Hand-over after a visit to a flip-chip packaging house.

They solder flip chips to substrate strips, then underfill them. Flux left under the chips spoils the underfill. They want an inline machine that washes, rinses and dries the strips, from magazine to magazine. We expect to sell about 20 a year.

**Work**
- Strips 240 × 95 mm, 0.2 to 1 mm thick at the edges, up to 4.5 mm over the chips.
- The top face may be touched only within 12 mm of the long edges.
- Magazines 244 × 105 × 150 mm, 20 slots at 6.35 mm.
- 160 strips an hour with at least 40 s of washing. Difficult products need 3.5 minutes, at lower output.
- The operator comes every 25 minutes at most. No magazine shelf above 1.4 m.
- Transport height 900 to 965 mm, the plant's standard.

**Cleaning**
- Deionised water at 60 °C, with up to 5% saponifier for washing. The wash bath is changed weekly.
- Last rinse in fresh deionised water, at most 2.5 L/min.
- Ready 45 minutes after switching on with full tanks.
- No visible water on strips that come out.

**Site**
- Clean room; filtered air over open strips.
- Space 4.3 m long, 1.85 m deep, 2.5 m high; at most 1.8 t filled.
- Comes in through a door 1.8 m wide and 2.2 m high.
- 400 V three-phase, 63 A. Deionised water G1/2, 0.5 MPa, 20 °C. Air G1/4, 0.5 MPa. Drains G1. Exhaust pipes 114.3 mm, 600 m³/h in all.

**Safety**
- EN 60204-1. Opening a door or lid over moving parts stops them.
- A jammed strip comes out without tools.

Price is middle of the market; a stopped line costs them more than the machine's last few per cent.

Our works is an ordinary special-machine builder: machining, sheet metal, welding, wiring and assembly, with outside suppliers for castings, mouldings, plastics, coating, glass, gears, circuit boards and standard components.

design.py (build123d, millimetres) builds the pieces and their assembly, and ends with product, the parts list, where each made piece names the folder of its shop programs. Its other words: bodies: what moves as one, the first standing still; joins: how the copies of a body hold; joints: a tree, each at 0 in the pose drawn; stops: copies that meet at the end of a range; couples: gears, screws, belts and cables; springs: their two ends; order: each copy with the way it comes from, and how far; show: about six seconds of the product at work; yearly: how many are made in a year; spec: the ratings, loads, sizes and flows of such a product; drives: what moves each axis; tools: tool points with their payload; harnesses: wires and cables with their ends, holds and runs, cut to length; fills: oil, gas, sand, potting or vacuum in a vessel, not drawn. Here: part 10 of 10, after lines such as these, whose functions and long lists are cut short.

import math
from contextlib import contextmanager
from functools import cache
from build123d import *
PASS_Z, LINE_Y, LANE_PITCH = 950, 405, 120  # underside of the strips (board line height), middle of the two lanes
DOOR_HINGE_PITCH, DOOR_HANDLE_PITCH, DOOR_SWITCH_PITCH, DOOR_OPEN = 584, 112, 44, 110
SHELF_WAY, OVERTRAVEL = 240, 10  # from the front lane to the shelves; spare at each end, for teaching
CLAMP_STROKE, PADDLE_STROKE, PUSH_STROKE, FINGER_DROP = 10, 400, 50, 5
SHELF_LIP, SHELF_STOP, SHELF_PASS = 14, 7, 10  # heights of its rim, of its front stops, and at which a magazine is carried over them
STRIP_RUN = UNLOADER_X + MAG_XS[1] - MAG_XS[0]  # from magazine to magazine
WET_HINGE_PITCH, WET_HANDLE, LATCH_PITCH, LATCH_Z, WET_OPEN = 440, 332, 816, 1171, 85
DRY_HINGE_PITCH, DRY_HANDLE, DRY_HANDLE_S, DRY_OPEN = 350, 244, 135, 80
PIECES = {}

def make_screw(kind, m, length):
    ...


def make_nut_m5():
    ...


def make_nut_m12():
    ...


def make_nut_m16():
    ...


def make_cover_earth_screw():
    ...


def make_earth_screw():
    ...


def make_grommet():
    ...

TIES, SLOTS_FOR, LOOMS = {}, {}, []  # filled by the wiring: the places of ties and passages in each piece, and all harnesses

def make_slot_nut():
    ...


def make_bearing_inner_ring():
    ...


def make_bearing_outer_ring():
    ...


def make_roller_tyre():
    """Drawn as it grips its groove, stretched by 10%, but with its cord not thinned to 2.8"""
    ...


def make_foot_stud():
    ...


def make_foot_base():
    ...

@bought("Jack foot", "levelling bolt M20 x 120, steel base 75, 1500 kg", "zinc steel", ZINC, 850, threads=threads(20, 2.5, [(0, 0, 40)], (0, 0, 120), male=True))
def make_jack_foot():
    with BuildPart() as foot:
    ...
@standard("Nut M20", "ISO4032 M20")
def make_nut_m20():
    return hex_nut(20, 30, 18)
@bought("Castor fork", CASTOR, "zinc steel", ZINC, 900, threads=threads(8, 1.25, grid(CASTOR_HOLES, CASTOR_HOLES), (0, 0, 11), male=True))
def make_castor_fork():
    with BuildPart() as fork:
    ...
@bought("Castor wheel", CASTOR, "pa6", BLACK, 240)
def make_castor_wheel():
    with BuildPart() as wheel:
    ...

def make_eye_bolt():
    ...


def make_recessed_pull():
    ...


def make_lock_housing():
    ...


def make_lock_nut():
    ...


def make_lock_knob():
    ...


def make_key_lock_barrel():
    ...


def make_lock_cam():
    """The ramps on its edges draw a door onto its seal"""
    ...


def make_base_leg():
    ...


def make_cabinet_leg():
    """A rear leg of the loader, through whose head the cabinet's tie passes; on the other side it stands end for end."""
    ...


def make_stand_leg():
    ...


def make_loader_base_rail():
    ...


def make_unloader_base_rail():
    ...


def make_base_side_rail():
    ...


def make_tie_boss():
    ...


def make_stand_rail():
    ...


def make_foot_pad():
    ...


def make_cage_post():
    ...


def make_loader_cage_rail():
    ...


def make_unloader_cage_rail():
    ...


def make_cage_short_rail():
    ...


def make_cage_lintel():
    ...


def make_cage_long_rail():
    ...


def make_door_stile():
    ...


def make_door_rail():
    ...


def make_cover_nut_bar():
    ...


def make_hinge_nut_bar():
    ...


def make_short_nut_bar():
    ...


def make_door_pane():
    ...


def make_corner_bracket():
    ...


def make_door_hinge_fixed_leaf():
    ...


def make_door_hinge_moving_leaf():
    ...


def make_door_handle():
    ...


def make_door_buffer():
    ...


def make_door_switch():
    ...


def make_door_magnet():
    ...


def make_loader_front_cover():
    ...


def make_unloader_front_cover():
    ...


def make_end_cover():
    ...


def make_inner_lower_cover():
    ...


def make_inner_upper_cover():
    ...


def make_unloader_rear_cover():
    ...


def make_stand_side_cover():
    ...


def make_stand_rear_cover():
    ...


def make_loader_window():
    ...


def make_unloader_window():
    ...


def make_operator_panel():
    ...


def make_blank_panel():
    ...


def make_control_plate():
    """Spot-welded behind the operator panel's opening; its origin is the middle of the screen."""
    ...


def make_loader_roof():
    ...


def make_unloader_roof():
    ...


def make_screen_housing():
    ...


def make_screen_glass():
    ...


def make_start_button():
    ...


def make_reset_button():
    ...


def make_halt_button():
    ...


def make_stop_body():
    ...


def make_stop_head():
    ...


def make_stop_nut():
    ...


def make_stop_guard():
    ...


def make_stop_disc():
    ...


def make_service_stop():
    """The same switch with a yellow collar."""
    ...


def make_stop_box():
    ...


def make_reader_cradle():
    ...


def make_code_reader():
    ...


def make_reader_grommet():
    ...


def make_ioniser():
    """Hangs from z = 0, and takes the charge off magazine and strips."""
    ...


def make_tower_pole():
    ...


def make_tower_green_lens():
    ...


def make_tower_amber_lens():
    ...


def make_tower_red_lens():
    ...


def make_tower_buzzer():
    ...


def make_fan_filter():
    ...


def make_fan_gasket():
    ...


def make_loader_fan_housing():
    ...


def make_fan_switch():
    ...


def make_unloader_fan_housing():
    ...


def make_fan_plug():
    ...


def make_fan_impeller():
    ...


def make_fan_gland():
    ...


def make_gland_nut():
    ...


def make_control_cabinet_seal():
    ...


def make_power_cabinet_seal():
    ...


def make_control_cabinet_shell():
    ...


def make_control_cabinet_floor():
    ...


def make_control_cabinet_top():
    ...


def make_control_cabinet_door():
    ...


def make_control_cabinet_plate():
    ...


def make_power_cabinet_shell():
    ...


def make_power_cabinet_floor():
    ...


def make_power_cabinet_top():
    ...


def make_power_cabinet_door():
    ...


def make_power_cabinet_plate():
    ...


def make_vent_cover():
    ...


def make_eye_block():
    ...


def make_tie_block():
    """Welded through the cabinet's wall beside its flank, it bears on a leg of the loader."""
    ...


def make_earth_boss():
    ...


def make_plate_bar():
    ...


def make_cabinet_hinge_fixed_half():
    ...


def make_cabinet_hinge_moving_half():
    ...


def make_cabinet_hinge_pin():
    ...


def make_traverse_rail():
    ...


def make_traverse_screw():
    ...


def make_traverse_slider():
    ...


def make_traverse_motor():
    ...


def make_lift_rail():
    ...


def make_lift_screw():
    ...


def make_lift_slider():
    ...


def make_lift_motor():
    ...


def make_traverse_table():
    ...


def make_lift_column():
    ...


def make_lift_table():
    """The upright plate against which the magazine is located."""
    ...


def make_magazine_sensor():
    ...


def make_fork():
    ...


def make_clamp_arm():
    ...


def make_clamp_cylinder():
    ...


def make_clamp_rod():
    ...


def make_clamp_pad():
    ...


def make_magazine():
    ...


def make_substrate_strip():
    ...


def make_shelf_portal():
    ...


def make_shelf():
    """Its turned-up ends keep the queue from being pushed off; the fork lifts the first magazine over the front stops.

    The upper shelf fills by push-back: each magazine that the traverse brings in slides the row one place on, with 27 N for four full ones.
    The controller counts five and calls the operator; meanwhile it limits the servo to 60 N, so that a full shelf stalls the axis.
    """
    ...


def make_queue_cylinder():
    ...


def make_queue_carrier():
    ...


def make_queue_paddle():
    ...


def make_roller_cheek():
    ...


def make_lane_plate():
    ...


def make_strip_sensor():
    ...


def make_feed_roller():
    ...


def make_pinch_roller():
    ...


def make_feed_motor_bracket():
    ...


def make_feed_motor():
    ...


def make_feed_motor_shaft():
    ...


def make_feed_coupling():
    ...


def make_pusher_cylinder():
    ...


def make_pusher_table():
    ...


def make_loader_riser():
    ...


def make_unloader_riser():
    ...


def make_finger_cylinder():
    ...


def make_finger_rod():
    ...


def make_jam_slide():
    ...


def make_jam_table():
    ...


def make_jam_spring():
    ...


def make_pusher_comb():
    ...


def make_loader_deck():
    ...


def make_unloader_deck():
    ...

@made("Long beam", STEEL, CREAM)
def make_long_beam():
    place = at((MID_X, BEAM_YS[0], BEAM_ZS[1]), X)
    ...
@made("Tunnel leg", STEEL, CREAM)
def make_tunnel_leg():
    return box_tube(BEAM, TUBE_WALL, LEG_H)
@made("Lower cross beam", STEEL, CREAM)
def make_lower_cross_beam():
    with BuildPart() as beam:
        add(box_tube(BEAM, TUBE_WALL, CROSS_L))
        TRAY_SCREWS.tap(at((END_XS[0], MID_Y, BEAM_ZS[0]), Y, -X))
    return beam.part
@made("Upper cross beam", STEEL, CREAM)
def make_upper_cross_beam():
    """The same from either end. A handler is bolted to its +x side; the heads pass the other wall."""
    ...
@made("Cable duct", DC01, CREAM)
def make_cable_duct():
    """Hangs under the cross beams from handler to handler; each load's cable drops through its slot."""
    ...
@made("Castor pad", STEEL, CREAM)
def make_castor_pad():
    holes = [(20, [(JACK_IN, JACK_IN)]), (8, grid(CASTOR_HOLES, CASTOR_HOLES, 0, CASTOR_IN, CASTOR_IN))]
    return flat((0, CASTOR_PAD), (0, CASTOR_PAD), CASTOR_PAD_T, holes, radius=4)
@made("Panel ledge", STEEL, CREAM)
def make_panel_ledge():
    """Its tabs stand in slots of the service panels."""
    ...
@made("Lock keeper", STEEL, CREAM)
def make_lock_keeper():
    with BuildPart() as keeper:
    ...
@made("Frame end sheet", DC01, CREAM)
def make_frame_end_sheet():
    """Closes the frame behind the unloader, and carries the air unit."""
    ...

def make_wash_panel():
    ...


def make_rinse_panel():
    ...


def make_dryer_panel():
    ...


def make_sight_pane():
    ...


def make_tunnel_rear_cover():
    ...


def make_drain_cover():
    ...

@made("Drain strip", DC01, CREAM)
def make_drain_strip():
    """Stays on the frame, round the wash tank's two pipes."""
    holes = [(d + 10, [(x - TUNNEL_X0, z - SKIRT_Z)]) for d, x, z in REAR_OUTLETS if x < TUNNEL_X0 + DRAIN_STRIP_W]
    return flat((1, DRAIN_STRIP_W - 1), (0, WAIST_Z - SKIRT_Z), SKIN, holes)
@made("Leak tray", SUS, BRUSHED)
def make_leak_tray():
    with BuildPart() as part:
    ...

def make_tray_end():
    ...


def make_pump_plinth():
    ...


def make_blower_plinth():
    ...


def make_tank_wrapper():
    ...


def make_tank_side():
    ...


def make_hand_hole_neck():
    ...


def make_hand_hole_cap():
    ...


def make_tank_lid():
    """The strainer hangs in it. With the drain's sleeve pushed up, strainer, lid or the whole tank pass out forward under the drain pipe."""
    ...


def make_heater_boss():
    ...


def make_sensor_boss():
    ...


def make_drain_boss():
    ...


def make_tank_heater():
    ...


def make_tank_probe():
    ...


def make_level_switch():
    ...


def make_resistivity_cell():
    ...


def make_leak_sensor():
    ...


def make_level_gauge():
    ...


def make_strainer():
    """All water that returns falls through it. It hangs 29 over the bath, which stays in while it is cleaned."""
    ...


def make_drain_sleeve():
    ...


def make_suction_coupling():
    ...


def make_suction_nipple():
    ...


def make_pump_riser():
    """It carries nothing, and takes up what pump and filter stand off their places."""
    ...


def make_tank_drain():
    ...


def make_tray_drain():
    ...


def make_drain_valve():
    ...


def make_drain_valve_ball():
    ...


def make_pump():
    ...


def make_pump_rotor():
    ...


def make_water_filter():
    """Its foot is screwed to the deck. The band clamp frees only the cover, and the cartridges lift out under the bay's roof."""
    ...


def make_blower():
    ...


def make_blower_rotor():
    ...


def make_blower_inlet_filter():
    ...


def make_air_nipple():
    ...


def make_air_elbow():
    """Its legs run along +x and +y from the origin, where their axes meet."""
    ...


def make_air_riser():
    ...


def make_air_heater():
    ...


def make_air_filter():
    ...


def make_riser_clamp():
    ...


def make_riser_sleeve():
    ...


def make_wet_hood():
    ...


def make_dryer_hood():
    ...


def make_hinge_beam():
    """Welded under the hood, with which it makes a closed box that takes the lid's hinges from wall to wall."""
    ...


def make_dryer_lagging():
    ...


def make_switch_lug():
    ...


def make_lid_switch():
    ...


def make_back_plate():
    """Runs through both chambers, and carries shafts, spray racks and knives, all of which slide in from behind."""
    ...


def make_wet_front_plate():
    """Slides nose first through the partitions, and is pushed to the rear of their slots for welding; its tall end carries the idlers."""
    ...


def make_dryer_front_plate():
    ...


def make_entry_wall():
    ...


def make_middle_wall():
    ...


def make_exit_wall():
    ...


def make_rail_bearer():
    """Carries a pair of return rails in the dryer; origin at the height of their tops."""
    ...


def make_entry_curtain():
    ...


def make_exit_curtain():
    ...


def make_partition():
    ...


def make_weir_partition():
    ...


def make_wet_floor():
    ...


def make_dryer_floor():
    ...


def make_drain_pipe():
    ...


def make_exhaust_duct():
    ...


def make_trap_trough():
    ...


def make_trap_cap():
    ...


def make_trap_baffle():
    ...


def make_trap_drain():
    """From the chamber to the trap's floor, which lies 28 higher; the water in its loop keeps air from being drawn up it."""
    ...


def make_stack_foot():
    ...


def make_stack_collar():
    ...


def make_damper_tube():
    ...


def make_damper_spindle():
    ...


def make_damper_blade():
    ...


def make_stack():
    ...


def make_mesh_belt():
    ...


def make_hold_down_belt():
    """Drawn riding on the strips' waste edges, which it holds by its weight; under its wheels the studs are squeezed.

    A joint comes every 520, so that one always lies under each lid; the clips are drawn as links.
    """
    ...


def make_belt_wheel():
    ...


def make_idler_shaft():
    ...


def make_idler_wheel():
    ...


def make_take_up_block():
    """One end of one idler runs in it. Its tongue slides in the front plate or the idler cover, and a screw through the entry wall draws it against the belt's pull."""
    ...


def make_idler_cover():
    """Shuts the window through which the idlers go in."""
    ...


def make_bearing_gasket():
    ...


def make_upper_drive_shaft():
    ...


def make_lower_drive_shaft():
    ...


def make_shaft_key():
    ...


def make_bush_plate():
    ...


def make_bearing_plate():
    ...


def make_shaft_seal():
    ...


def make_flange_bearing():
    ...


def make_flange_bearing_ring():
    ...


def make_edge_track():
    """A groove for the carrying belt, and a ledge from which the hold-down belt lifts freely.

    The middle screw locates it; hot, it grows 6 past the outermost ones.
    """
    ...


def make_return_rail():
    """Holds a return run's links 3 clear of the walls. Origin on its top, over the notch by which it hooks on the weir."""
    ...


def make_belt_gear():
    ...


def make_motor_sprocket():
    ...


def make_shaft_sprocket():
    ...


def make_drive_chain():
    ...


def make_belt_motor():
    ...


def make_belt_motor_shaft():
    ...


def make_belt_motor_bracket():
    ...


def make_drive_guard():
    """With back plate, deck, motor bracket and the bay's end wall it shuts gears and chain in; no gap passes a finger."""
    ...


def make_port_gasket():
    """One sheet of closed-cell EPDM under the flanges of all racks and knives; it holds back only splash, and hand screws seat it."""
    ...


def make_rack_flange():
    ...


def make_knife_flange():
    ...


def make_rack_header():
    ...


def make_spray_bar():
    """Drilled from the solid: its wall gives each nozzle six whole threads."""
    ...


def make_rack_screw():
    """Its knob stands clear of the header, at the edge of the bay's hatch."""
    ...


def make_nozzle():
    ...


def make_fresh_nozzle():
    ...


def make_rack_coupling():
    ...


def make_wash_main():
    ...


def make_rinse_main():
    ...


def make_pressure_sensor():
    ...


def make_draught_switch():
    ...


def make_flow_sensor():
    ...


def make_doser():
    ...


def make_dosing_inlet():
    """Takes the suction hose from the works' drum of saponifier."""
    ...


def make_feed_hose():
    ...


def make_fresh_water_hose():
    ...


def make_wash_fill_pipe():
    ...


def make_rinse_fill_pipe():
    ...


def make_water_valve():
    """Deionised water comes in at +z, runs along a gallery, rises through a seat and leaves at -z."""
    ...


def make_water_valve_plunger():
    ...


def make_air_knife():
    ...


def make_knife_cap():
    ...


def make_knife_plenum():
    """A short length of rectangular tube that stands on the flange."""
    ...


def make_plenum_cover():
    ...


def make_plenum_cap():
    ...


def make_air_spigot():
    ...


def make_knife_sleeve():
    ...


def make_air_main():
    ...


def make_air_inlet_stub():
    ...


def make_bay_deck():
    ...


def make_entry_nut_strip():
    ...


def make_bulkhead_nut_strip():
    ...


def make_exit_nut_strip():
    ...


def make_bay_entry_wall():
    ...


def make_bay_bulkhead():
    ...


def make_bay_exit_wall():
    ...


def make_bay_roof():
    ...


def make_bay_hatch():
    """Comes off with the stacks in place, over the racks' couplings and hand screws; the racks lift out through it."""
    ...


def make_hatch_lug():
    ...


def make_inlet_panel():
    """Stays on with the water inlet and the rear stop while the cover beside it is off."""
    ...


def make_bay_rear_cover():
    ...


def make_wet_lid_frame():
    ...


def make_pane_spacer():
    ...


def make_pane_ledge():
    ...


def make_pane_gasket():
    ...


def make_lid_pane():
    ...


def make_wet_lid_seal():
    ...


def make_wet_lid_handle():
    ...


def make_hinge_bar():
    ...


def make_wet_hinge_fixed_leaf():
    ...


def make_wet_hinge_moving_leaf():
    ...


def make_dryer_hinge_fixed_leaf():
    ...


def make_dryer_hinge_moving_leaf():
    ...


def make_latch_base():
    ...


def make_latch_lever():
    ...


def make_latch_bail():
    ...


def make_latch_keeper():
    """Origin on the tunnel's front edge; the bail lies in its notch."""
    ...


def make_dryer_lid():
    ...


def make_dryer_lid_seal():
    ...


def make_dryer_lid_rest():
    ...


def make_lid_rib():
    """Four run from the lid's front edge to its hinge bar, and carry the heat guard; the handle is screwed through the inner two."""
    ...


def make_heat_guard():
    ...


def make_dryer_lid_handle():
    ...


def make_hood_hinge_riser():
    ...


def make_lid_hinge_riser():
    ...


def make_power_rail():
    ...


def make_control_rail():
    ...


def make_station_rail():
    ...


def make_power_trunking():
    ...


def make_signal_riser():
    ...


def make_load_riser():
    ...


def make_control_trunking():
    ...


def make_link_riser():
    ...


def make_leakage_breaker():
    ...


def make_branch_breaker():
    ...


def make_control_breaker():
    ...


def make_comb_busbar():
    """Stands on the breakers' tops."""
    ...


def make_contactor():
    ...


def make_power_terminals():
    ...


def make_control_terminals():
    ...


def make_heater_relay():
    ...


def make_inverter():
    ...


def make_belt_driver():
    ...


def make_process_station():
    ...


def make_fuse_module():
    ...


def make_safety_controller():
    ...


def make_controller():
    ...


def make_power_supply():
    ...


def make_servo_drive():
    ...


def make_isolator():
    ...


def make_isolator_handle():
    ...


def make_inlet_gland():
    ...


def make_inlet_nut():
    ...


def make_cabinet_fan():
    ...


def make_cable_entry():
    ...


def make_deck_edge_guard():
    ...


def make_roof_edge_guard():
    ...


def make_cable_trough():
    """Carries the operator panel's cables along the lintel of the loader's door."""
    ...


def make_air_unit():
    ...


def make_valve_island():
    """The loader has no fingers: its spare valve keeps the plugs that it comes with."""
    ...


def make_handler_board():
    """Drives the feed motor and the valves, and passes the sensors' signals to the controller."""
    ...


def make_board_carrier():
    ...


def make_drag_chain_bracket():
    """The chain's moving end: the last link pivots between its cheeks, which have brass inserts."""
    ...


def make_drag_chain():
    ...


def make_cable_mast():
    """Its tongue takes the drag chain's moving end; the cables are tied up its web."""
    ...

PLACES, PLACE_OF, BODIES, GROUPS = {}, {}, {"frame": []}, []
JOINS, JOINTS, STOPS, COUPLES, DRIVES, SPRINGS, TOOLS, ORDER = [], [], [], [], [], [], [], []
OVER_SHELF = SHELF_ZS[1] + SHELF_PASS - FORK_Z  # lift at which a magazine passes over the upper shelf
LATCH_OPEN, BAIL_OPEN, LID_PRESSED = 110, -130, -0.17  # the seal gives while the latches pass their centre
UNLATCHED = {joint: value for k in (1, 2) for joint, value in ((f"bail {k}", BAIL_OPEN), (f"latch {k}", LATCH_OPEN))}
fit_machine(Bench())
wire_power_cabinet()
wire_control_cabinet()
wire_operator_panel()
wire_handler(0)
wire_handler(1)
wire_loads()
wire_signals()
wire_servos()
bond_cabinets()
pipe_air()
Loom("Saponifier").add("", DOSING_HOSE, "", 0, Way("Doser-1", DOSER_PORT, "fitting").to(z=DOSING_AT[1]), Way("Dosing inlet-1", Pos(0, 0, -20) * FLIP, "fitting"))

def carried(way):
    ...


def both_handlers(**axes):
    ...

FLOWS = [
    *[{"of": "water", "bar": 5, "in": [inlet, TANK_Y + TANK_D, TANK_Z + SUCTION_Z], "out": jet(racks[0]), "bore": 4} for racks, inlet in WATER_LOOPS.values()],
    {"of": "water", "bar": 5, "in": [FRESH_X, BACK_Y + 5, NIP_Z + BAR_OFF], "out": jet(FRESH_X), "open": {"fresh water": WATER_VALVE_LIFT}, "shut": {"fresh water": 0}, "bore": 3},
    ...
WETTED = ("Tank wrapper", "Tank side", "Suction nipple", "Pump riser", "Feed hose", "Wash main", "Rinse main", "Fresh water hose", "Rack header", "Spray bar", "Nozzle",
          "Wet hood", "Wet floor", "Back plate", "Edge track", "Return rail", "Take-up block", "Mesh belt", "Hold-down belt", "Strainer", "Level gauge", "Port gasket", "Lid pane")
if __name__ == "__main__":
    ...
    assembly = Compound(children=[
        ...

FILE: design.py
        *[place * make_tray_end() for place in PLACES["Tray end"]],  # Tray end
        *[place * make_pump_plinth() for place in PLACES["Pump plinth"]],  # Pump plinth
        *[place * make_blower_plinth() for place in PLACES["Blower plinth"]],  # Blower plinth
        *[place * make_sensor_boss() for place in PLACES["Sensor boss"]],  # Sensor boss
        *[place * make_tray_drain() for place in PLACES["Tray drain"]],  # Tray drain
        *[place * make_leak_sensor() for place in PLACES["Leak sensor"]],  # Leak sensor
        *[place * make_tank_wrapper() for place in PLACES["Tank wrapper"]],  # Tank wrapper
        *[place * make_tank_side() for place in PLACES["Tank side"]],  # Tank side
        *[place * make_hand_hole_neck() for place in PLACES["Hand hole neck"]],  # Hand hole neck
        *[place * make_heater_boss() for place in PLACES["Heater boss"]],  # Heater boss
        *[place * make_drain_boss() for place in PLACES["Drain boss"]],  # Drain boss
        *[place * make_tank_heater() for place in PLACES["Tank heater"]],  # Tank heater
        *[place * make_tank_probe() for place in PLACES["Tank probe"]],  # Tank probe
        *[place * make_level_switch() for place in PLACES["Level switch"]],  # Level switch
        *[place * make_screw("Button", 4, 8) for place in PLACES["Button screw M4x8"]],  # Button screw M4x8
        *[place * make_level_gauge() for place in PLACES["Level gauge"]],  # Level gauge
        *[place * make_nut_m12() for place in PLACES["Nut M12"]],  # Nut M12
        *[place * make_suction_coupling() for place in PLACES["Suction coupling"]],  # Suction coupling

        *[place * make_tank_lid() for place in PLACES["Tank lid"]],  # Tank lid
        *[place * make_strainer() for place in PLACES["Strainer"]],  # Strainer
        *[place * make_drain_sleeve() for place in PLACES["Drain sleeve"]],  # Drain sleeve
        *[place * make_hand_hole_cap() for place in PLACES["Hand hole cap"]],  # Hand hole cap
        *[place * make_pump() for place in PLACES["Pump"]],  # Pump
        *[place * make_pump_rotor() for place in PLACES["Pump rotor"]],  # Pump rotor
        *[place * make_suction_nipple() for place in PLACES["Suction nipple"]],  # Suction nipple
        *[place * make_pump_riser() for place in PLACES["Pump riser"]],  # Pump riser
        *[place * make_resistivity_cell() for place in PLACES["Resistivity cell"]],  # Resistivity cell
        *[place * make_bay_deck() for place in PLACES["Bay deck"]],  # Bay deck
        *[place * make_back_plate() for place in PLACES["Back plate"]],  # Back plate
        *[place * make_entry_wall() for place in PLACES["Entry wall"]],  # Entry wall
        *[place * make_wet_floor() for place in PLACES["Wet floor"]],  # Wet floor
        *[place * make_drain_pipe() for place in PLACES["Drain pipe"]],  # Drain pipe
        *[place * make_partition() for place in PLACES["Partition"]],  # Partition
        *[place * make_weir_partition() for place in PLACES["Weir partition"]],  # Weir partition
        *[place * make_wet_front_plate() for place in PLACES["Wet front plate"]],  # Wet front plate
        *[place * make_middle_wall() for place in PLACES["Middle wall"]],  # Middle wall
        *[place * make_wet_hood() for place in PLACES["Wet hood"]],  # Wet hood
        *[place * make_hinge_bar() for place in PLACES["Hinge bar"]],  # Hinge bar
        *[place * make_switch_lug() for place in PLACES["Switch lug"]],  # Switch lug
        *[place * make_hatch_lug() for place in PLACES["Hatch lug"]],  # Hatch lug
        *[place * make_trap_trough() for place in PLACES["Trap trough"]],  # Trap trough
        *[place * make_trap_cap() for place in PLACES["Trap cap"]],  # Trap cap
        *[place * make_trap_baffle() for place in PLACES["Trap baffle"]],  # Trap baffle
        *[place * make_stack_foot() for place in PLACES["Stack foot"]],  # Stack foot
        *[place * make_exhaust_duct() for place in PLACES["Exhaust duct"]],  # Exhaust duct
        *[place * make_trap_drain() for place in PLACES["Trap drain"]],  # Trap drain
        *[place * make_dryer_floor() for place in PLACES["Dryer floor"]],  # Dryer floor
        *[place * make_dryer_front_plate() for place in PLACES["Dryer front plate"]],  # Dryer front plate
        *[place * make_rail_bearer() for place in PLACES["Rail bearer"]],  # Rail bearer
        *[place * make_exit_wall() for place in PLACES["Exit wall"]],  # Exit wall
        *[place * make_edge_track() for place in PLACES["Edge track"]],  # Edge track
        *[place * make_screw("Cap", 5, 16) for place in PLACES["Cap screw M5x16"]],  # Cap screw M5x16
        *[place * make_return_rail() for place in PLACES["Return rail"]],  # Return rail
        *[place * make_bush_plate() for place in PLACES["Bush plate"]],  # Bush plate
        *[place * make_entry_curtain() for place in PLACES["Entry curtain"]],  # Entry curtain
        *[place * make_exit_curtain() for place in PLACES["Exit curtain"]],  # Exit curtain
        *[place * make_take_up_block() for place in PLACES["Take-up block"]],  # Take-up block
        *[place * make_idler_shaft() for place in PLACES["Idler shaft"]],  # Idler shaft
        *[place * make_idler_wheel() for place in PLACES["Idler wheel"]],  # Idler wheel
        *[place * make_bearing_gasket() for place in PLACES["Bearing gasket"]],  # Bearing gasket
        *[place * make_idler_cover() for place in PLACES["Idler cover"]],  # Idler cover
        *[place * make_screw("Cap", 6, 16) for place in PLACES["Cap screw M6x16"]],  # Cap screw M6x16
        *[place * make_screw("Cap", 6, 50) for place in PLACES["Cap screw M6x50"]],  # Cap screw M6x50
        *[place * make_lower_drive_shaft() for place in PLACES["Lower drive shaft"]],  # Lower drive shaft
        *[place * make_belt_wheel() for place in PLACES["Belt wheel"]],  # Belt wheel
        *[place * make_screw("Set", 6, 10) for place in PLACES["Set screw M6x10"]],  # Set screw M6x10
        *[place * make_upper_drive_shaft() for place in PLACES["Upper drive shaft"]],  # Upper drive shaft
        *[place * make_bearing_plate() for place in PLACES["Bearing plate"]],  # Bearing plate
        *[place * make_shaft_seal() for place in PLACES["Shaft seal"]],  # Shaft seal
        *[place * make_flange_bearing() for place in PLACES["Flange bearing"]],  # Flange bearing
        *[place * make_flange_bearing_ring() for place in PLACES["Flange bearing ring"]],  # Flange bearing ring
        *[place * make_screw("Cap", 10, 20) for place in PLACES["Cap screw M10x20"]],  # Cap screw M10x20
        *[place * make_mesh_belt() for place in PLACES["Mesh belt"]],  # Mesh belt
        *[place * make_hold_down_belt() for place in PLACES["Hold-down belt"]],  # Hold-down belt
        *[place * make_shaft_key() for place in PLACES["Shaft key"]],  # Shaft key
        *[place * make_belt_gear() for place in PLACES["Belt gear"]],  # Belt gear
        *[place * make_shaft_sprocket() for place in PLACES["Shaft sprocket"]],  # Shaft sprocket
        *[place * make_belt_motor_bracket() for place in PLACES["Belt motor bracket"]],  # Belt motor bracket
        *[place * make_belt_motor() for place in PLACES["Belt motor"]],  # Belt motor
        *[place * make_belt_motor_shaft() for place in PLACES["Belt motor shaft"]],  # Belt motor shaft
        *[place * make_motor_sprocket() for place in PLACES["Motor sprocket"]],  # Motor sprocket
        *[place * make_drive_chain() for place in PLACES["Drive chain"]],  # Drive chain
        *[place * make_port_gasket() for place in PLACES["Port gasket"]],  # Port gasket
        *[place * make_rack_flange() for place in PLACES["Rack flange"]],  # Rack flange
        *[place * make_spray_bar() for place in PLACES["Spray bar"]],  # Spray bar
        *[place * make_rack_screw() for place in PLACES["Rack screw"]],  # Rack screw
        *[place * make_rack_header() for place in PLACES["Rack header"]],  # Rack header
        *[place * make_nozzle() for place in PLACES["Nozzle"]],  # Nozzle
        *[place * make_rack_coupling() for place in PLACES["Rack coupling"]],  # Rack coupling
        *[place * make_screw("Cap", 6, 12) for place in PLACES["Cap screw M6x12"]],  # Cap screw M6x12
        *[place * make_fresh_nozzle() for place in PLACES["Fresh nozzle"]],  # Fresh nozzle
        *[place * make_knife_flange() for place in PLACES["Knife flange"]],  # Knife flange
        *[place * make_air_knife() for place in PLACES["Air knife"]],  # Air knife
        *[place * make_knife_cap() for place in PLACES["Knife cap"]],  # Knife cap
        *[place * make_knife_plenum() for place in PLACES["Knife plenum"]],  # Knife plenum
        *[place * make_plenum_cover() for place in PLACES["Plenum cover"]],  # Plenum cover
        *[place * make_plenum_cap() for place in PLACES["Plenum cap"]],  # Plenum cap
        *[place * make_air_spigot() for place in PLACES["Air spigot"]],  # Air spigot
        *[place * make_knife_sleeve() for place in PLACES["Knife sleeve"]],  # Knife sleeve
        *[place * make_air_main() for place in PLACES["Air main"]],  # Air main
        *[place * make_air_inlet_stub() for place in PLACES["Air inlet stub"]],  # Air inlet stub
        *[place * make_air_elbow() for place in PLACES["Air elbow"]],  # Air elbow
        *[place * make_riser_clamp() for place in PLACES["Riser clamp"]],  # Riser clamp
        *[place * make_air_filter() for place in PLACES["Air filter"]],  # Air filter
        *[place * make_riser_sleeve() for place in PLACES["Riser sleeve"]],  # Riser sleeve
        *[place * make_air_riser() for place in PLACES["Air riser"]],  # Air riser
        *[place * make_blower() for place in PLACES["Blower"]],  # Blower
        *[place * make_blower_rotor() for place in PLACES["Blower rotor"]],  # Blower rotor
        *[place * make_blower_inlet_filter() for place in PLACES["Blower inlet filter"]],  # Blower inlet filter
        *[place * make_air_nipple() for place in PLACES["Air nipple"]],  # Air nipple
        *[place * make_air_heater() for place in PLACES["Air heater"]],  # Air heater
        *[place * make_wash_main() for place in PLACES["Wash main"]],  # Wash main
        *[place * make_water_filter() for place in PLACES["Water filter"]],  # Water filter
        *[place * make_rinse_main() for place in PLACES["Rinse main"]],  # Rinse main
        *[place * make_feed_hose() for place in PLACES["Feed hose"]],  # Feed hose
        *[place * make_pressure_sensor() for place in PLACES["Pressure sensor"]],  # Pressure sensor
        *[place * make_draught_switch() for place in PLACES["Draught switch"]],  # Draught switch
        *[place * make_flow_sensor() for place in PLACES["Flow sensor"]],  # Flow sensor
        *[place * make_doser() for place in PLACES["Doser"]],  # Doser
        *[place * make_dosing_inlet() for place in PLACES["Dosing inlet"]],  # Dosing inlet
        *[place * make_fresh_water_hose() for place in PLACES["Fresh water hose"]],  # Fresh water hose
        *[place * make_wash_fill_pipe() for place in PLACES["Wash fill pipe"]],  # Wash fill pipe
        *[place * make_rinse_fill_pipe() for place in PLACES["Rinse fill pipe"]],  # Rinse fill pipe
        *[place * make_water_valve() for place in PLACES["Water valve"]],  # Water valve
        *[place * make_water_valve_plunger() for place in PLACES["Water valve plunger"]],  # Water valve plunger
        *[place * make_bay_entry_wall() for place in PLACES["Bay entry wall"]],  # Bay entry wall
        *[place * make_entry_nut_strip() for place in PLACES["Entry nut strip"]],  # Entry nut strip
        *[place * make_bay_bulkhead() for place in PLACES["Bay bulkhead"]],  # Bay bulkhead
        *[place * make_bulkhead_nut_strip() for place in PLACES["Bulkhead nut strip"]],  # Bulkhead nut strip
        *[place * make_inlet_panel() for place in PLACES["Inlet panel"]],  # Inlet panel
        *[place * make_bay_exit_wall() for place in PLACES["Bay exit wall"]],  # Bay exit wall
        *[place * make_exit_nut_strip() for place in PLACES["Exit nut strip"]],  # Exit nut strip
        *[place * make_service_stop() for place in PLACES["Service stop"]],  # Service stop
        *[place * make_stop_head() for place in PLACES["Stop head"]],  # Stop head
        *[place * make_stop_nut() for place in PLACES["Stop nut"]],  # Stop nut
        *[place * make_drive_guard() for place in PLACES["Drive guard"]],  # Drive guard
        *[place * make_screw("Button", 5, 8) for place in PLACES["Button screw M5x8"]],  # Button screw M5x8
        *[place * make_dryer_hood() for place in PLACES["Dryer hood"]],  # Dryer hood
        *[place * make_hinge_beam() for place in PLACES["Hinge beam"]],  # Hinge beam
        *[place * make_hood_hinge_riser() for place in PLACES["Hood hinge riser"]],  # Hood hinge riser
        *[place * make_dryer_lagging() for place in PLACES["Dryer lagging"]],  # Dryer lagging
        *[place * make_dryer_lid_seal() for place in PLACES["Dryer lid seal"]],  # Dryer lid seal
        *[place * make_dryer_lid_rest() for place in PLACES["Dryer lid rest"]],  # Dryer lid rest
        *[place * make_lid_switch() for place in PLACES["Lid switch"]],  # Lid switch
        *[place * make_grommet() for place in PLACES["Grommet"]],  # Grommet
        *[place * make_screw("Button", 5, 12) for place in PLACES["Button screw M5x12"]],  # Button screw M5x12
        *[place * make_bay_roof() for place in PLACES["Bay roof"]],  # Bay roof
        *[place * make_stack_collar() for place in PLACES["Stack collar"]],  # Stack collar
        *[place * make_damper_tube() for place in PLACES["Damper tube"]],  # Damper tube
        *[place * make_damper_spindle() for place in PLACES["Damper spindle"]],  # Damper spindle
        *[place * make_damper_blade() for place in PLACES["Damper blade"]],  # Damper blade
        *[place * make_stack() for place in PLACES["Stack"]],  # Stack
        *[place * make_bay_hatch() for place in PLACES["Bay hatch"]],  # Bay hatch
        *[place * make_wet_lid_seal() for place in PLACES["Wet lid seal"]],  # Wet lid seal
        *[place * make_wet_lid_frame() for place in PLACES["Wet lid frame"]],  # Wet lid frame
        *[place * make_wet_lid_handle() for place in PLACES["Wet lid handle"]],  # Wet lid handle
        *[place * make_latch_keeper() for place in PLACES["Latch keeper"]],  # Latch keeper
        *[place * make_pane_gasket() for place in PLACES["Pane gasket"]],  # Pane gasket
        *[place * make_lid_pane() for place in PLACES["Lid pane"]],  # Lid pane
        *[place * make_pane_spacer() for place in PLACES["Pane spacer"]],  # Pane spacer
        *[place * make_pane_ledge() for place in PLACES["Pane ledge"]],  # Pane ledge
        *[place * make_screw("Button", 4, 12) for place in PLACES["Button screw M4x12"]],  # Button screw M4x12
        *[place * make_wet_hinge_moving_leaf() for place in PLACES["Wet hinge moving leaf"]],  # Wet hinge moving leaf
        *[place * make_wet_hinge_fixed_leaf() for place in PLACES["Wet hinge fixed leaf"]],  # Wet hinge fixed leaf
        *[place * make_latch_base() for place in PLACES["Latch base"]],  # Latch base
        *[place * make_latch_lever() for place in PLACES["Latch lever"]],  # Latch lever
        *[place * make_latch_bail() for place in PLACES["Latch bail"]],  # Latch bail
        *[place * make_dryer_lid() for place in PLACES["Dryer lid"]],  # Dryer lid
        *[place * make_lid_hinge_riser() for place in PLACES["Lid hinge riser"]],  # Lid hinge riser
        *[place * make_lid_rib() for place in PLACES["Lid rib"]],  # Lid rib
        *[place * make_heat_guard() for place in PLACES["Heat guard"]],  # Heat guard
        *[place * make_dryer_lid_handle() for place in PLACES["Dryer lid handle"]],  # Dryer lid handle
        *[place * make_screw("Cap", 5, 25) for place in PLACES["Cap screw M5x25"]],  # Cap screw M5x25
        *[place * make_dryer_hinge_moving_leaf() for place in PLACES["Dryer hinge moving leaf"]],  # Dryer hinge moving leaf
        *[place * make_dryer_hinge_fixed_leaf() for place in PLACES["Dryer hinge fixed leaf"]],  # Dryer hinge fixed leaf
        *[place * make_power_cabinet_floor() for place in PLACES["Power cabinet floor"]],  # Power cabinet floor
        *[place * make_power_cabinet_shell() for place in PLACES["Power cabinet shell"]],  # Power cabinet shell
        *[place * make_power_cabinet_top() for place in PLACES["Power cabinet top"]],  # Power cabinet top
        *[place * make_cabinet_hinge_fixed_half() for place in PLACES["Cabinet hinge fixed half"]],  # Cabinet hinge fixed half
        *[place * make_plate_bar() for place in PLACES["Plate bar"]],  # Plate bar
        *[place * make_vent_cover() for place in PLACES["Vent cover"]],  # Vent cover
        *[place * make_power_cabinet_plate() for place in PLACES["Power cabinet plate"]],  # Power cabinet plate
        *[place * make_power_rail() for place in PLACES["Power rail"]],  # Power rail
        *[place * make_leakage_breaker() for place in PLACES["Leakage breaker"]],  # Leakage breaker
        *[place * make_control_breaker() for place in PLACES["Control breaker"]],  # Control breaker
        *[place * make_contactor() for place in PLACES["Contactor"]],  # Contactor
        *[place * make_power_terminals() for place in PLACES["Power terminals"]],  # Power terminals
        *[place * make_branch_breaker() for place in PLACES["Branch breaker"]],  # Branch breaker
        *[place * make_heater_relay() for place in PLACES["Heater relay"]],  # Heater relay
        *[place * make_belt_driver() for place in PLACES["Belt driver"]],  # Belt driver
        *[place * make_process_station() for place in PLACES["Process station"]],  # Process station
        *[place * make_inverter() for place in PLACES["Inverter"]],  # Inverter
        *[place * make_comb_busbar() for place in PLACES["Comb busbar"]],  # Comb busbar
        *[place * make_power_trunking() for place in PLACES["Power trunking"]],  # Power trunking
        *[place * make_signal_riser() for place in PLACES["Signal riser"]],  # Signal riser
        *[place * make_load_riser() for place in PLACES["Load riser"]],  # Load riser
        *[place * make_cable_entry() for place in PLACES["Cable entry"]],  # Cable entry
        *[place * make_cabinet_fan() for place in PLACES["Cabinet fan"]],  # Cabinet fan
        *[place * make_inlet_gland() for place in PLACES["Inlet gland"]],  # Inlet gland
        *[place * make_inlet_nut() for place in PLACES["Inlet nut"]],  # Inlet nut
        *[place * make_isolator_handle() for place in PLACES["Isolator handle"]],  # Isolator handle
        *[place * make_isolator() for place in PLACES["Isolator"]],  # Isolator
        *[place * make_air_unit() for place in PLACES["Air unit"]],  # Air unit
        *[place * make_base_leg() for place in PLACES["Base leg"]],  # Base leg
        *[place * make_cabinet_leg() for place in PLACES["Cabinet leg"]],  # Cabinet leg
        *[place * make_base_side_rail() for place in PLACES["Base side rail"]],  # Base side rail
        *[place * make_loader_base_rail() for place in PLACES["Loader base rail"]],  # Loader base rail
        *[place * make_tie_boss() for place in PLACES["Tie boss"]],  # Tie boss
        *[place * make_stand_leg() for place in PLACES["Stand leg"]],  # Stand leg
        *[place * make_stand_rail() for place in PLACES["Stand rail"]],  # Stand rail
        *[place * make_foot_pad() for place in PLACES["Foot pad"]],  # Foot pad
        *[place * make_foot_stud() for place in PLACES["Foot stud"]],  # Foot stud
        *[place * make_foot_base() for place in PLACES["Foot base"]],  # Foot base
        *[place * make_nut_m16() for place in PLACES["Nut M16"]],  # Nut M16
        *[place * make_loader_deck() for place in PLACES["Loader deck"]],  # Loader deck
        *[place * make_pusher_cylinder() for place in PLACES["Pusher cylinder"]],  # Pusher cylinder
        *[place * make_pusher_table() for place in PLACES["Pusher table"]],  # Pusher table
        *[place * make_loader_riser() for place in PLACES["Loader riser"]],  # Loader riser
        *[place * make_pusher_comb() for place in PLACES["Pusher comb"]],  # Pusher comb
        *[place * make_jam_slide() for place in PLACES["Jam slide"]],  # Jam slide
        *[place * make_jam_table() for place in PLACES["Jam table"]],  # Jam table
        *[place * make_jam_spring() for place in PLACES["Jam spring"]],  # Jam spring
        *[place * make_lane_plate() for place in PLACES["Lane plate"]],  # Lane plate
        *[place * make_strip_sensor() for place in PLACES["Strip sensor"]],  # Strip sensor
        *[place * make_feed_roller() for place in PLACES["Feed roller"]],  # Feed roller
        *[place * make_bearing_outer_ring() for place in PLACES["Bearing outer ring"]],  # Bearing outer ring
        *[place * make_bearing_inner_ring() for place in PLACES["Bearing inner ring"]],  # Bearing inner ring
        *[place * make_pinch_roller() for place in PLACES["Pinch roller"]],  # Pinch roller
        *[place * make_roller_tyre() for place in PLACES["Roller tyre"]],  # Roller tyre
        *[place * make_roller_cheek() for place in PLACES["Roller cheek"]],  # Roller cheek
        *[place * make_screw("Cap", 4, 20) for place in PLACES["Cap screw M4x20"]],  # Cap screw M4x20
        *[place * make_feed_coupling() for place in PLACES["Feed coupling"]],  # Feed coupling
        *[place * make_feed_motor() for place in PLACES["Feed motor"]],  # Feed motor
        *[place * make_feed_motor_shaft() for place in PLACES["Feed motor shaft"]],  # Feed motor shaft
        *[place * make_feed_motor_bracket() for place in PLACES["Feed motor bracket"]],  # Feed motor bracket
        *[place * make_screw("Cap", 3, 6) for place in PLACES["Cap screw M3x6"]],  # Cap screw M3x6
        *[place * make_screw("Set", 4, 6) for place in PLACES["Set screw M4x6"]],  # Set screw M4x6
        *[place * make_screw("Cap", 6, 25) for place in PLACES["Cap screw M6x25"]],  # Cap screw M6x25
        *[place * make_traverse_rail() for place in PLACES["Traverse rail"]],  # Traverse rail
        *[place * make_traverse_screw() for place in PLACES["Traverse screw"]],  # Traverse screw
        *[place * make_traverse_slider() for place in PLACES["Traverse slider"]],  # Traverse slider
        *[place * make_traverse_motor() for place in PLACES["Traverse motor"]],  # Traverse motor
        *[place * make_lift_column() for place in PLACES["Lift column"]],  # Lift column
        *[place * make_traverse_table() for place in PLACES["Traverse table"]],  # Traverse table
        *[place * make_screw("Cap", 8, 25) for place in PLACES["Cap screw M8x25"]],  # Cap screw M8x25
        *[place * make_lift_rail() for place in PLACES["Lift rail"]],  # Lift rail
        *[place * make_lift_screw() for place in PLACES["Lift screw"]],  # Lift screw
        *[place * make_lift_slider() for place in PLACES["Lift slider"]],  # Lift slider
        *[place * make_lift_motor() for place in PLACES["Lift motor"]],  # Lift motor
        *[place * make_lift_table() for place in PLACES["Lift table"]],  # Lift table
        *[place * make_fork() for place in PLACES["Fork"]],  # Fork
        *[place * make_magazine_sensor() for place in PLACES["Magazine sensor"]],  # Magazine sensor
        *[place * make_clamp_arm() for place in PLACES["Clamp arm"]],  # Clamp arm
        *[place * make_clamp_cylinder() for place in PLACES["Clamp cylinder"]],  # Clamp cylinder
        *[place * make_clamp_rod() for place in PLACES["Clamp rod"]],  # Clamp rod
        *[place * make_clamp_pad() for place in PLACES["Clamp pad"]],  # Clamp pad
        *[place * make_magazine() for place in PLACES["Magazine"]],  # Magazine
        *[place * make_drag_chain() for place in PLACES["Drag chain"]],  # Drag chain
        *[place * make_drag_chain_bracket() for place in PLACES["Drag chain bracket"]],  # Drag chain bracket
        *[place * make_screw("Countersunk", 3, 10) for place in PLACES["Countersunk screw M3x10"]],  # Countersunk screw M3x10
        *[place * make_cable_mast() for place in PLACES["Cable mast"]],  # Cable mast
        *[place * make_station_rail() for place in PLACES["Station rail"]],  # Station rail
        *[place * make_board_carrier() for place in PLACES["Board carrier"]],  # Board carrier
        *[place * make_handler_board() for place in PLACES["Handler board"]],  # Handler board
        *[place * make_shelf_portal() for place in PLACES["Shelf portal"]],  # Shelf portal
        *[place * make_queue_cylinder() for place in PLACES["Queue cylinder"]],  # Queue cylinder
        *[place * make_queue_carrier() for place in PLACES["Queue carrier"]],  # Queue carrier
        *[place * make_queue_paddle() for place in PLACES["Queue paddle"]],  # Queue paddle
        *[place * make_shelf() for place in PLACES["Shelf"]],  # Shelf
        *[place * make_substrate_strip() for place in PLACES["Substrate strip"]],  # Substrate strip
        *[place * make_loader_cage_rail() for place in PLACES["Loader cage rail"]],  # Loader cage rail
        *[place * make_slot_nut() for place in PLACES["Slot nut"]],  # Slot nut
        *[place * make_corner_bracket() for place in PLACES["Corner bracket"]],  # Corner bracket
        *[place * make_screw("Button", 8, 20) for place in PLACES["Button screw M8x20"]],  # Button screw M8x20
        *[place * make_cage_short_rail() for place in PLACES["Cage short rail"]],  # Cage short rail
        *[place * make_cage_long_rail() for place in PLACES["Cage long rail"]],  # Cage long rail
        *[place * make_cage_post() for place in PLACES["Cage post"]],  # Cage post
        *[place * make_cage_lintel() for place in PLACES["Cage lintel"]],  # Cage lintel
        *[place * make_cover_nut_bar() for place in PLACES["Cover nut bar"]],  # Cover nut bar
        *[place * make_hinge_nut_bar() for place in PLACES["Hinge nut bar"]],  # Hinge nut bar
        *[place * make_door_switch() for place in PLACES["Door switch"]],  # Door switch
        *[place * make_screw("Button", 5, 16) for place in PLACES["Button screw M5x16"]],  # Button screw M5x16
        *[place * make_door_rail() for place in PLACES["Door rail"]],  # Door rail
        *[place * make_door_stile() for place in PLACES["Door stile"]],  # Door stile
        *[place * make_door_pane() for place in PLACES["Door pane"]],  # Door pane
        *[place * make_short_nut_bar() for place in PLACES["Short nut bar"]],  # Short nut bar
        *[place * make_door_magnet() for place in PLACES["Door magnet"]],  # Door magnet
        *[place * make_door_handle() for place in PLACES["Door handle"]],  # Door handle
        *[place * make_door_buffer() for place in PLACES["Door buffer"]],  # Door buffer
        *[place * make_door_hinge_moving_leaf() for place in PLACES["Door hinge moving leaf"]],  # Door hinge moving leaf
        *[place * make_door_hinge_fixed_leaf() for place in PLACES["Door hinge fixed leaf"]],  # Door hinge fixed leaf
        *[place * make_cable_trough() for place in PLACES["Cable trough"]],  # Cable trough
        *[place * make_loader_window() for place in PLACES["Loader window"]],  # Loader window
        *[place * make_stop_box() for place in PLACES["Stop box"]],  # Stop box
        *[place * make_stop_disc() for place in PLACES["Stop disc"]],  # Stop disc
        *[place * make_stop_body() for place in PLACES["Stop body"]],  # Stop body
        *[place * make_inner_upper_cover() for place in PLACES["Inner upper cover"]],  # Inner upper cover
        *[place * make_nut_m5() for place in PLACES["Nut M5"]],  # Nut M5
        *[place * make_operator_panel() for place in PLACES["Operator panel"]],  # Operator panel
        *[place * make_control_plate() for place in PLACES["Control plate"]],  # Control plate
        *[place * make_screen_housing() for place in PLACES["Screen housing"]],  # Screen housing
        *[place * make_screen_glass() for place in PLACES["Screen glass"]],  # Screen glass
        *[place * make_start_button() for place in PLACES["Start button"]],  # Start button
        *[place * make_reset_button() for place in PLACES["Reset button"]],  # Reset button
        *[place * make_halt_button() for place in PLACES["Halt button"]],  # Halt button
        *[place * make_stop_guard() for place in PLACES["Stop guard"]],  # Stop guard
        *[place * make_reader_grommet() for place in PLACES["Reader grommet"]],  # Reader grommet
        *[place * make_reader_cradle() for place in PLACES["Reader cradle"]],  # Reader cradle
        *[place * make_code_reader() for place in PLACES["Code reader"]],  # Code reader
        *[place * make_loader_roof() for place in PLACES["Loader roof"]],  # Loader roof
        *[place * make_loader_fan_housing() for place in PLACES["Loader fan housing"]],  # Loader fan housing
        *[place * make_fan_impeller() for place in PLACES["Fan impeller"]],  # Fan impeller
        *[place * make_fan_filter() for place in PLACES["Fan filter"]],  # Fan filter
        *[place * make_fan_gasket() for place in PLACES["Fan gasket"]],  # Fan gasket
        *[place * make_fan_switch() for place in PLACES["Fan switch"]],  # Fan switch
        *[place * make_tower_pole() for place in PLACES["Tower pole"]],  # Tower pole
        *[place * make_tower_green_lens() for place in PLACES["Tower green lens"]],  # Tower green lens
        *[place * make_tower_amber_lens() for place in PLACES["Tower amber lens"]],  # Tower amber lens
        *[place * make_tower_red_lens() for place in PLACES["Tower red lens"]],  # Tower red lens
        *[place * make_tower_buzzer() for place in PLACES["Tower buzzer"]],  # Tower buzzer
        *[place * make_ioniser() for place in PLACES["Ioniser"]],  # Ioniser
        *[place * make_loader_front_cover() for place in PLACES["Loader front cover"]],  # Loader front cover
        *[place * make_recessed_pull() for place in PLACES["Recessed pull"]],  # Recessed pull
        *[place * make_end_cover() for place in PLACES["End cover"]],  # End cover
        *[place * make_inner_lower_cover() for place in PLACES["Inner lower cover"]],  # Inner lower cover
        *[place * make_stand_side_cover() for place in PLACES["Stand side cover"]],  # Stand side cover
        *[place * make_stand_rear_cover() for place in PLACES["Stand rear cover"]],  # Stand rear cover
        *[place * make_unloader_base_rail() for place in PLACES["Unloader base rail"]],  # Unloader base rail
        *[place * make_unloader_deck() for place in PLACES["Unloader deck"]],  # Unloader deck
        *[place * make_unloader_riser() for place in PLACES["Unloader riser"]],  # Unloader riser
        *[place * make_finger_cylinder() for place in PLACES["Finger cylinder"]],  # Finger cylinder
        *[place * make_finger_rod() for place in PLACES["Finger rod"]],  # Finger rod
        *[place * make_valve_island() for place in PLACES["Valve island"]],  # Valve island
        *[place * make_unloader_cage_rail() for place in PLACES["Unloader cage rail"]],  # Unloader cage rail
        *[place * make_unloader_window() for place in PLACES["Unloader window"]],  # Unloader window
        *[place * make_blank_panel() for place in PLACES["Blank panel"]],  # Blank panel
        *[place * make_unloader_rear_cover() for place in PLACES["Unloader rear cover"]],  # Unloader rear cover
        *[place * make_unloader_roof() for place in PLACES["Unloader roof"]],  # Unloader roof
        *[place * make_unloader_fan_housing() for place in PLACES["Unloader fan housing"]],  # Unloader fan housing
        *[place * make_fan_plug() for place in PLACES["Fan plug"]],  # Fan plug
        *[place * make_fan_gland() for place in PLACES["Fan gland"]],  # Fan gland
        *[place * make_gland_nut() for place in PLACES["Gland nut"]],  # Gland nut
        *[place * make_unloader_front_cover() for place in PLACES["Unloader front cover"]],  # Unloader front cover
        *[place * make_control_cabinet_floor() for place in PLACES["Control cabinet floor"]],  # Control cabinet floor
        *[place * make_control_cabinet_shell() for place in PLACES["Control cabinet shell"]],  # Control cabinet shell
        *[place * make_control_cabinet_top() for place in PLACES["Control cabinet top"]],  # Control cabinet top
        *[place * make_eye_block() for place in PLACES["Eye block"]],  # Eye block
        *[place * make_tie_block() for place in PLACES["Tie block"]],  # Tie block
        *[place * make_earth_boss() for place in PLACES["Earth boss"]],  # Earth boss
        *[place * make_earth_screw() for place in PLACES["Earth screw"]],  # Earth screw
        *[place * make_cover_earth_screw() for place in PLACES["Cover earth screw"]],  # Cover earth screw
        *[place * make_eye_bolt() for place in PLACES["Eye bolt"]],  # Eye bolt
        *[place * make_control_cabinet_plate() for place in PLACES["Control cabinet plate"]],  # Control cabinet plate
        *[place * make_control_rail() for place in PLACES["Control rail"]],  # Control rail
        *[place * make_control_terminals() for place in PLACES["Control terminals"]],  # Control terminals
        *[place * make_power_supply() for place in PLACES["Power supply"]],  # Power supply
        *[place * make_fuse_module() for place in PLACES["Fuse module"]],  # Fuse module
        *[place * make_safety_controller() for place in PLACES["Safety controller"]],  # Safety controller
        *[place * make_controller() for place in PLACES["Controller"]],  # Controller
        *[place * make_servo_drive() for place in PLACES["Servo drive"]],  # Servo drive
        *[place * make_control_trunking() for place in PLACES["Control trunking"]],  # Control trunking
        *[place * make_link_riser() for place in PLACES["Link riser"]],  # Link riser
        *[place * make_deck_edge_guard() for place in PLACES["Deck edge guard"]],  # Deck edge guard
        *[place * make_roof_edge_guard() for place in PLACES["Roof edge guard"]],  # Roof edge guard

        *[place * make_power_cabinet_seal() for place in PLACES["Power cabinet seal"]],  # Power cabinet seal
        *[place * make_power_cabinet_door() for place in PLACES["Power cabinet door"]],  # Power cabinet door
        *[place * make_cabinet_hinge_moving_half() for place in PLACES["Cabinet hinge moving half"]],  # Cabinet hinge moving half
        *[place * make_lock_housing() for place in PLACES["Lock housing"]],  # Lock housing
        *[place * make_lock_nut() for place in PLACES["Lock nut"]],  # Lock nut
        *[place * make_key_lock_barrel() for place in PLACES["Key lock barrel"]],  # Key lock barrel
        *[place * make_lock_cam() for place in PLACES["Lock cam"]],  # Lock cam
        *[place * make_cabinet_hinge_pin() for place in PLACES["Cabinet hinge pin"]],  # Cabinet hinge pin
        *[place * make_control_cabinet_seal() for place in PLACES["Control cabinet seal"]],  # Control cabinet seal
        *[place * make_control_cabinet_door() for place in PLACES["Control cabinet door"]],  # Control cabinet door
        *[place * make_bay_rear_cover() for place in PLACES["Bay rear cover"]],  # Bay rear cover
        *[place * make_tank_drain() for place in PLACES["Tank drain"]],  # Tank drain
        *[place * make_drain_valve_ball() for place in PLACES["Drain valve ball"]],  # Drain valve ball
        *[place * make_drain_valve() for place in PLACES["Drain valve"]],  # Drain valve
        *[place * make_wash_panel() for place in PLACES["Wash panel"]],  # Wash panel
        *[place * make_sight_pane() for place in PLACES["Sight pane"]],  # Sight pane
        *[place * make_lock_knob() for place in PLACES["Lock knob"]],  # Lock knob
        *[place * make_rinse_panel() for place in PLACES["Rinse panel"]],  # Rinse panel
        *[place * make_dryer_panel() for place in PLACES["Dryer panel"]],  # Dryer panel
        *[place * make_drain_cover() for place in PLACES["Drain cover"]],  # Drain cover
        *[place * make_tunnel_rear_cover() for place in PLACES["Tunnel rear cover"]],  # Tunnel rear cover
    ])

product = {
    "name": "Inline substrate flux cleaner",
    "yearly": 20,
    "pieces": PIECES,
    "bodies": BODIES,
    "joins": JOINS,
    "joints": JOINTS,
    "stops": STOPS,
    "couples": COUPLES,
    "drives": DRIVES,
    "springs": SPRINGS,
    "tools": TOOLS,
    "harnesses": [loom.listed() for loom in LOOMS],
    "order": ORDER,
    "fills": [{"in": f"Tank wrapper-{k}", "of": "water", "litres": 90} for k in (1, 2)],  # up to their overflows
    "show": [
        {"move": both_handlers(door=DOOR_OPEN, paddle=PADDLE_STROKE), "seconds": 0.8},
        {"move": {"loader pusher": PUSH_STROKE, "unloader fingers": FINGER_DROP, **carried(PUSH_STROKE - 6)}, "seconds": 0.2},
        {"move": {"loader pusher": 0, "unloader traverse": LANE_PITCH, "unloader lift": -60, **carried(450)}, "seconds": 0.5, "steady": True},
        {"move": {"loader lift": OVER_SHELF, "unloader traverse": 0, "unloader lift": 200, **carried(1350)}, "seconds": 1.1, "steady": True},
        {"move": {"loader traverse": SHELF_WAY, "unloader lift": 0, **carried(2250)}, "seconds": 1.1, "steady": True},
        {"move": {"loader lift": OVER_SHELF - SHELF_PASS, **carried(STRIP_RUN - 35)}, "seconds": 0.4, "steady": True},
        {"move": {"unloader fingers": 0, "loader clamp": CLAMP_STROKE}, "seconds": 0.2},
        {"move": {"unloader pusher": PUSH_STROKE, "strip": STRIP_RUN, "wet lid": LID_PRESSED}, "seconds": 0.3},
        {"move": {"unloader pusher": 0, "latch 1": 75, "latch 2": 75, "bail 1": -61, "bail 2": -61}, "seconds": 0.3},
        {"move": UNLATCHED, "seconds": 0.2},
        {"move": {**both_handlers(door=0, paddle=0), "wet lid": WET_OPEN, "dryer lid": DRY_OPEN}, "seconds": 1.2},
    ],
    "spec": {
        "size": [3830, 1640, 2230],
        "grams": 1500000,
        "volts": 400, "watts": 31000, "bar": 5, "range_c": [20, 80], "rpm": 2900,
        "hot": {"Tank heater-1": 95, "Tank heater-2": 95, "Air heater-1": 120},
        "meets": ["deionised water", "saponifier"],
        "wetted": [f"{name}-1" for name in WETTED],
        "flows": FLOWS,
        "mates": [["Water valve-1", "G1/2"], ["Drain valve-1", "G1"], ["Drain valve-2", "G1"], ["Tank drain-2", "G1"], ["Tray drain-1", "G1/2"], ["Air unit-1", "G1/4"]],
    },
}
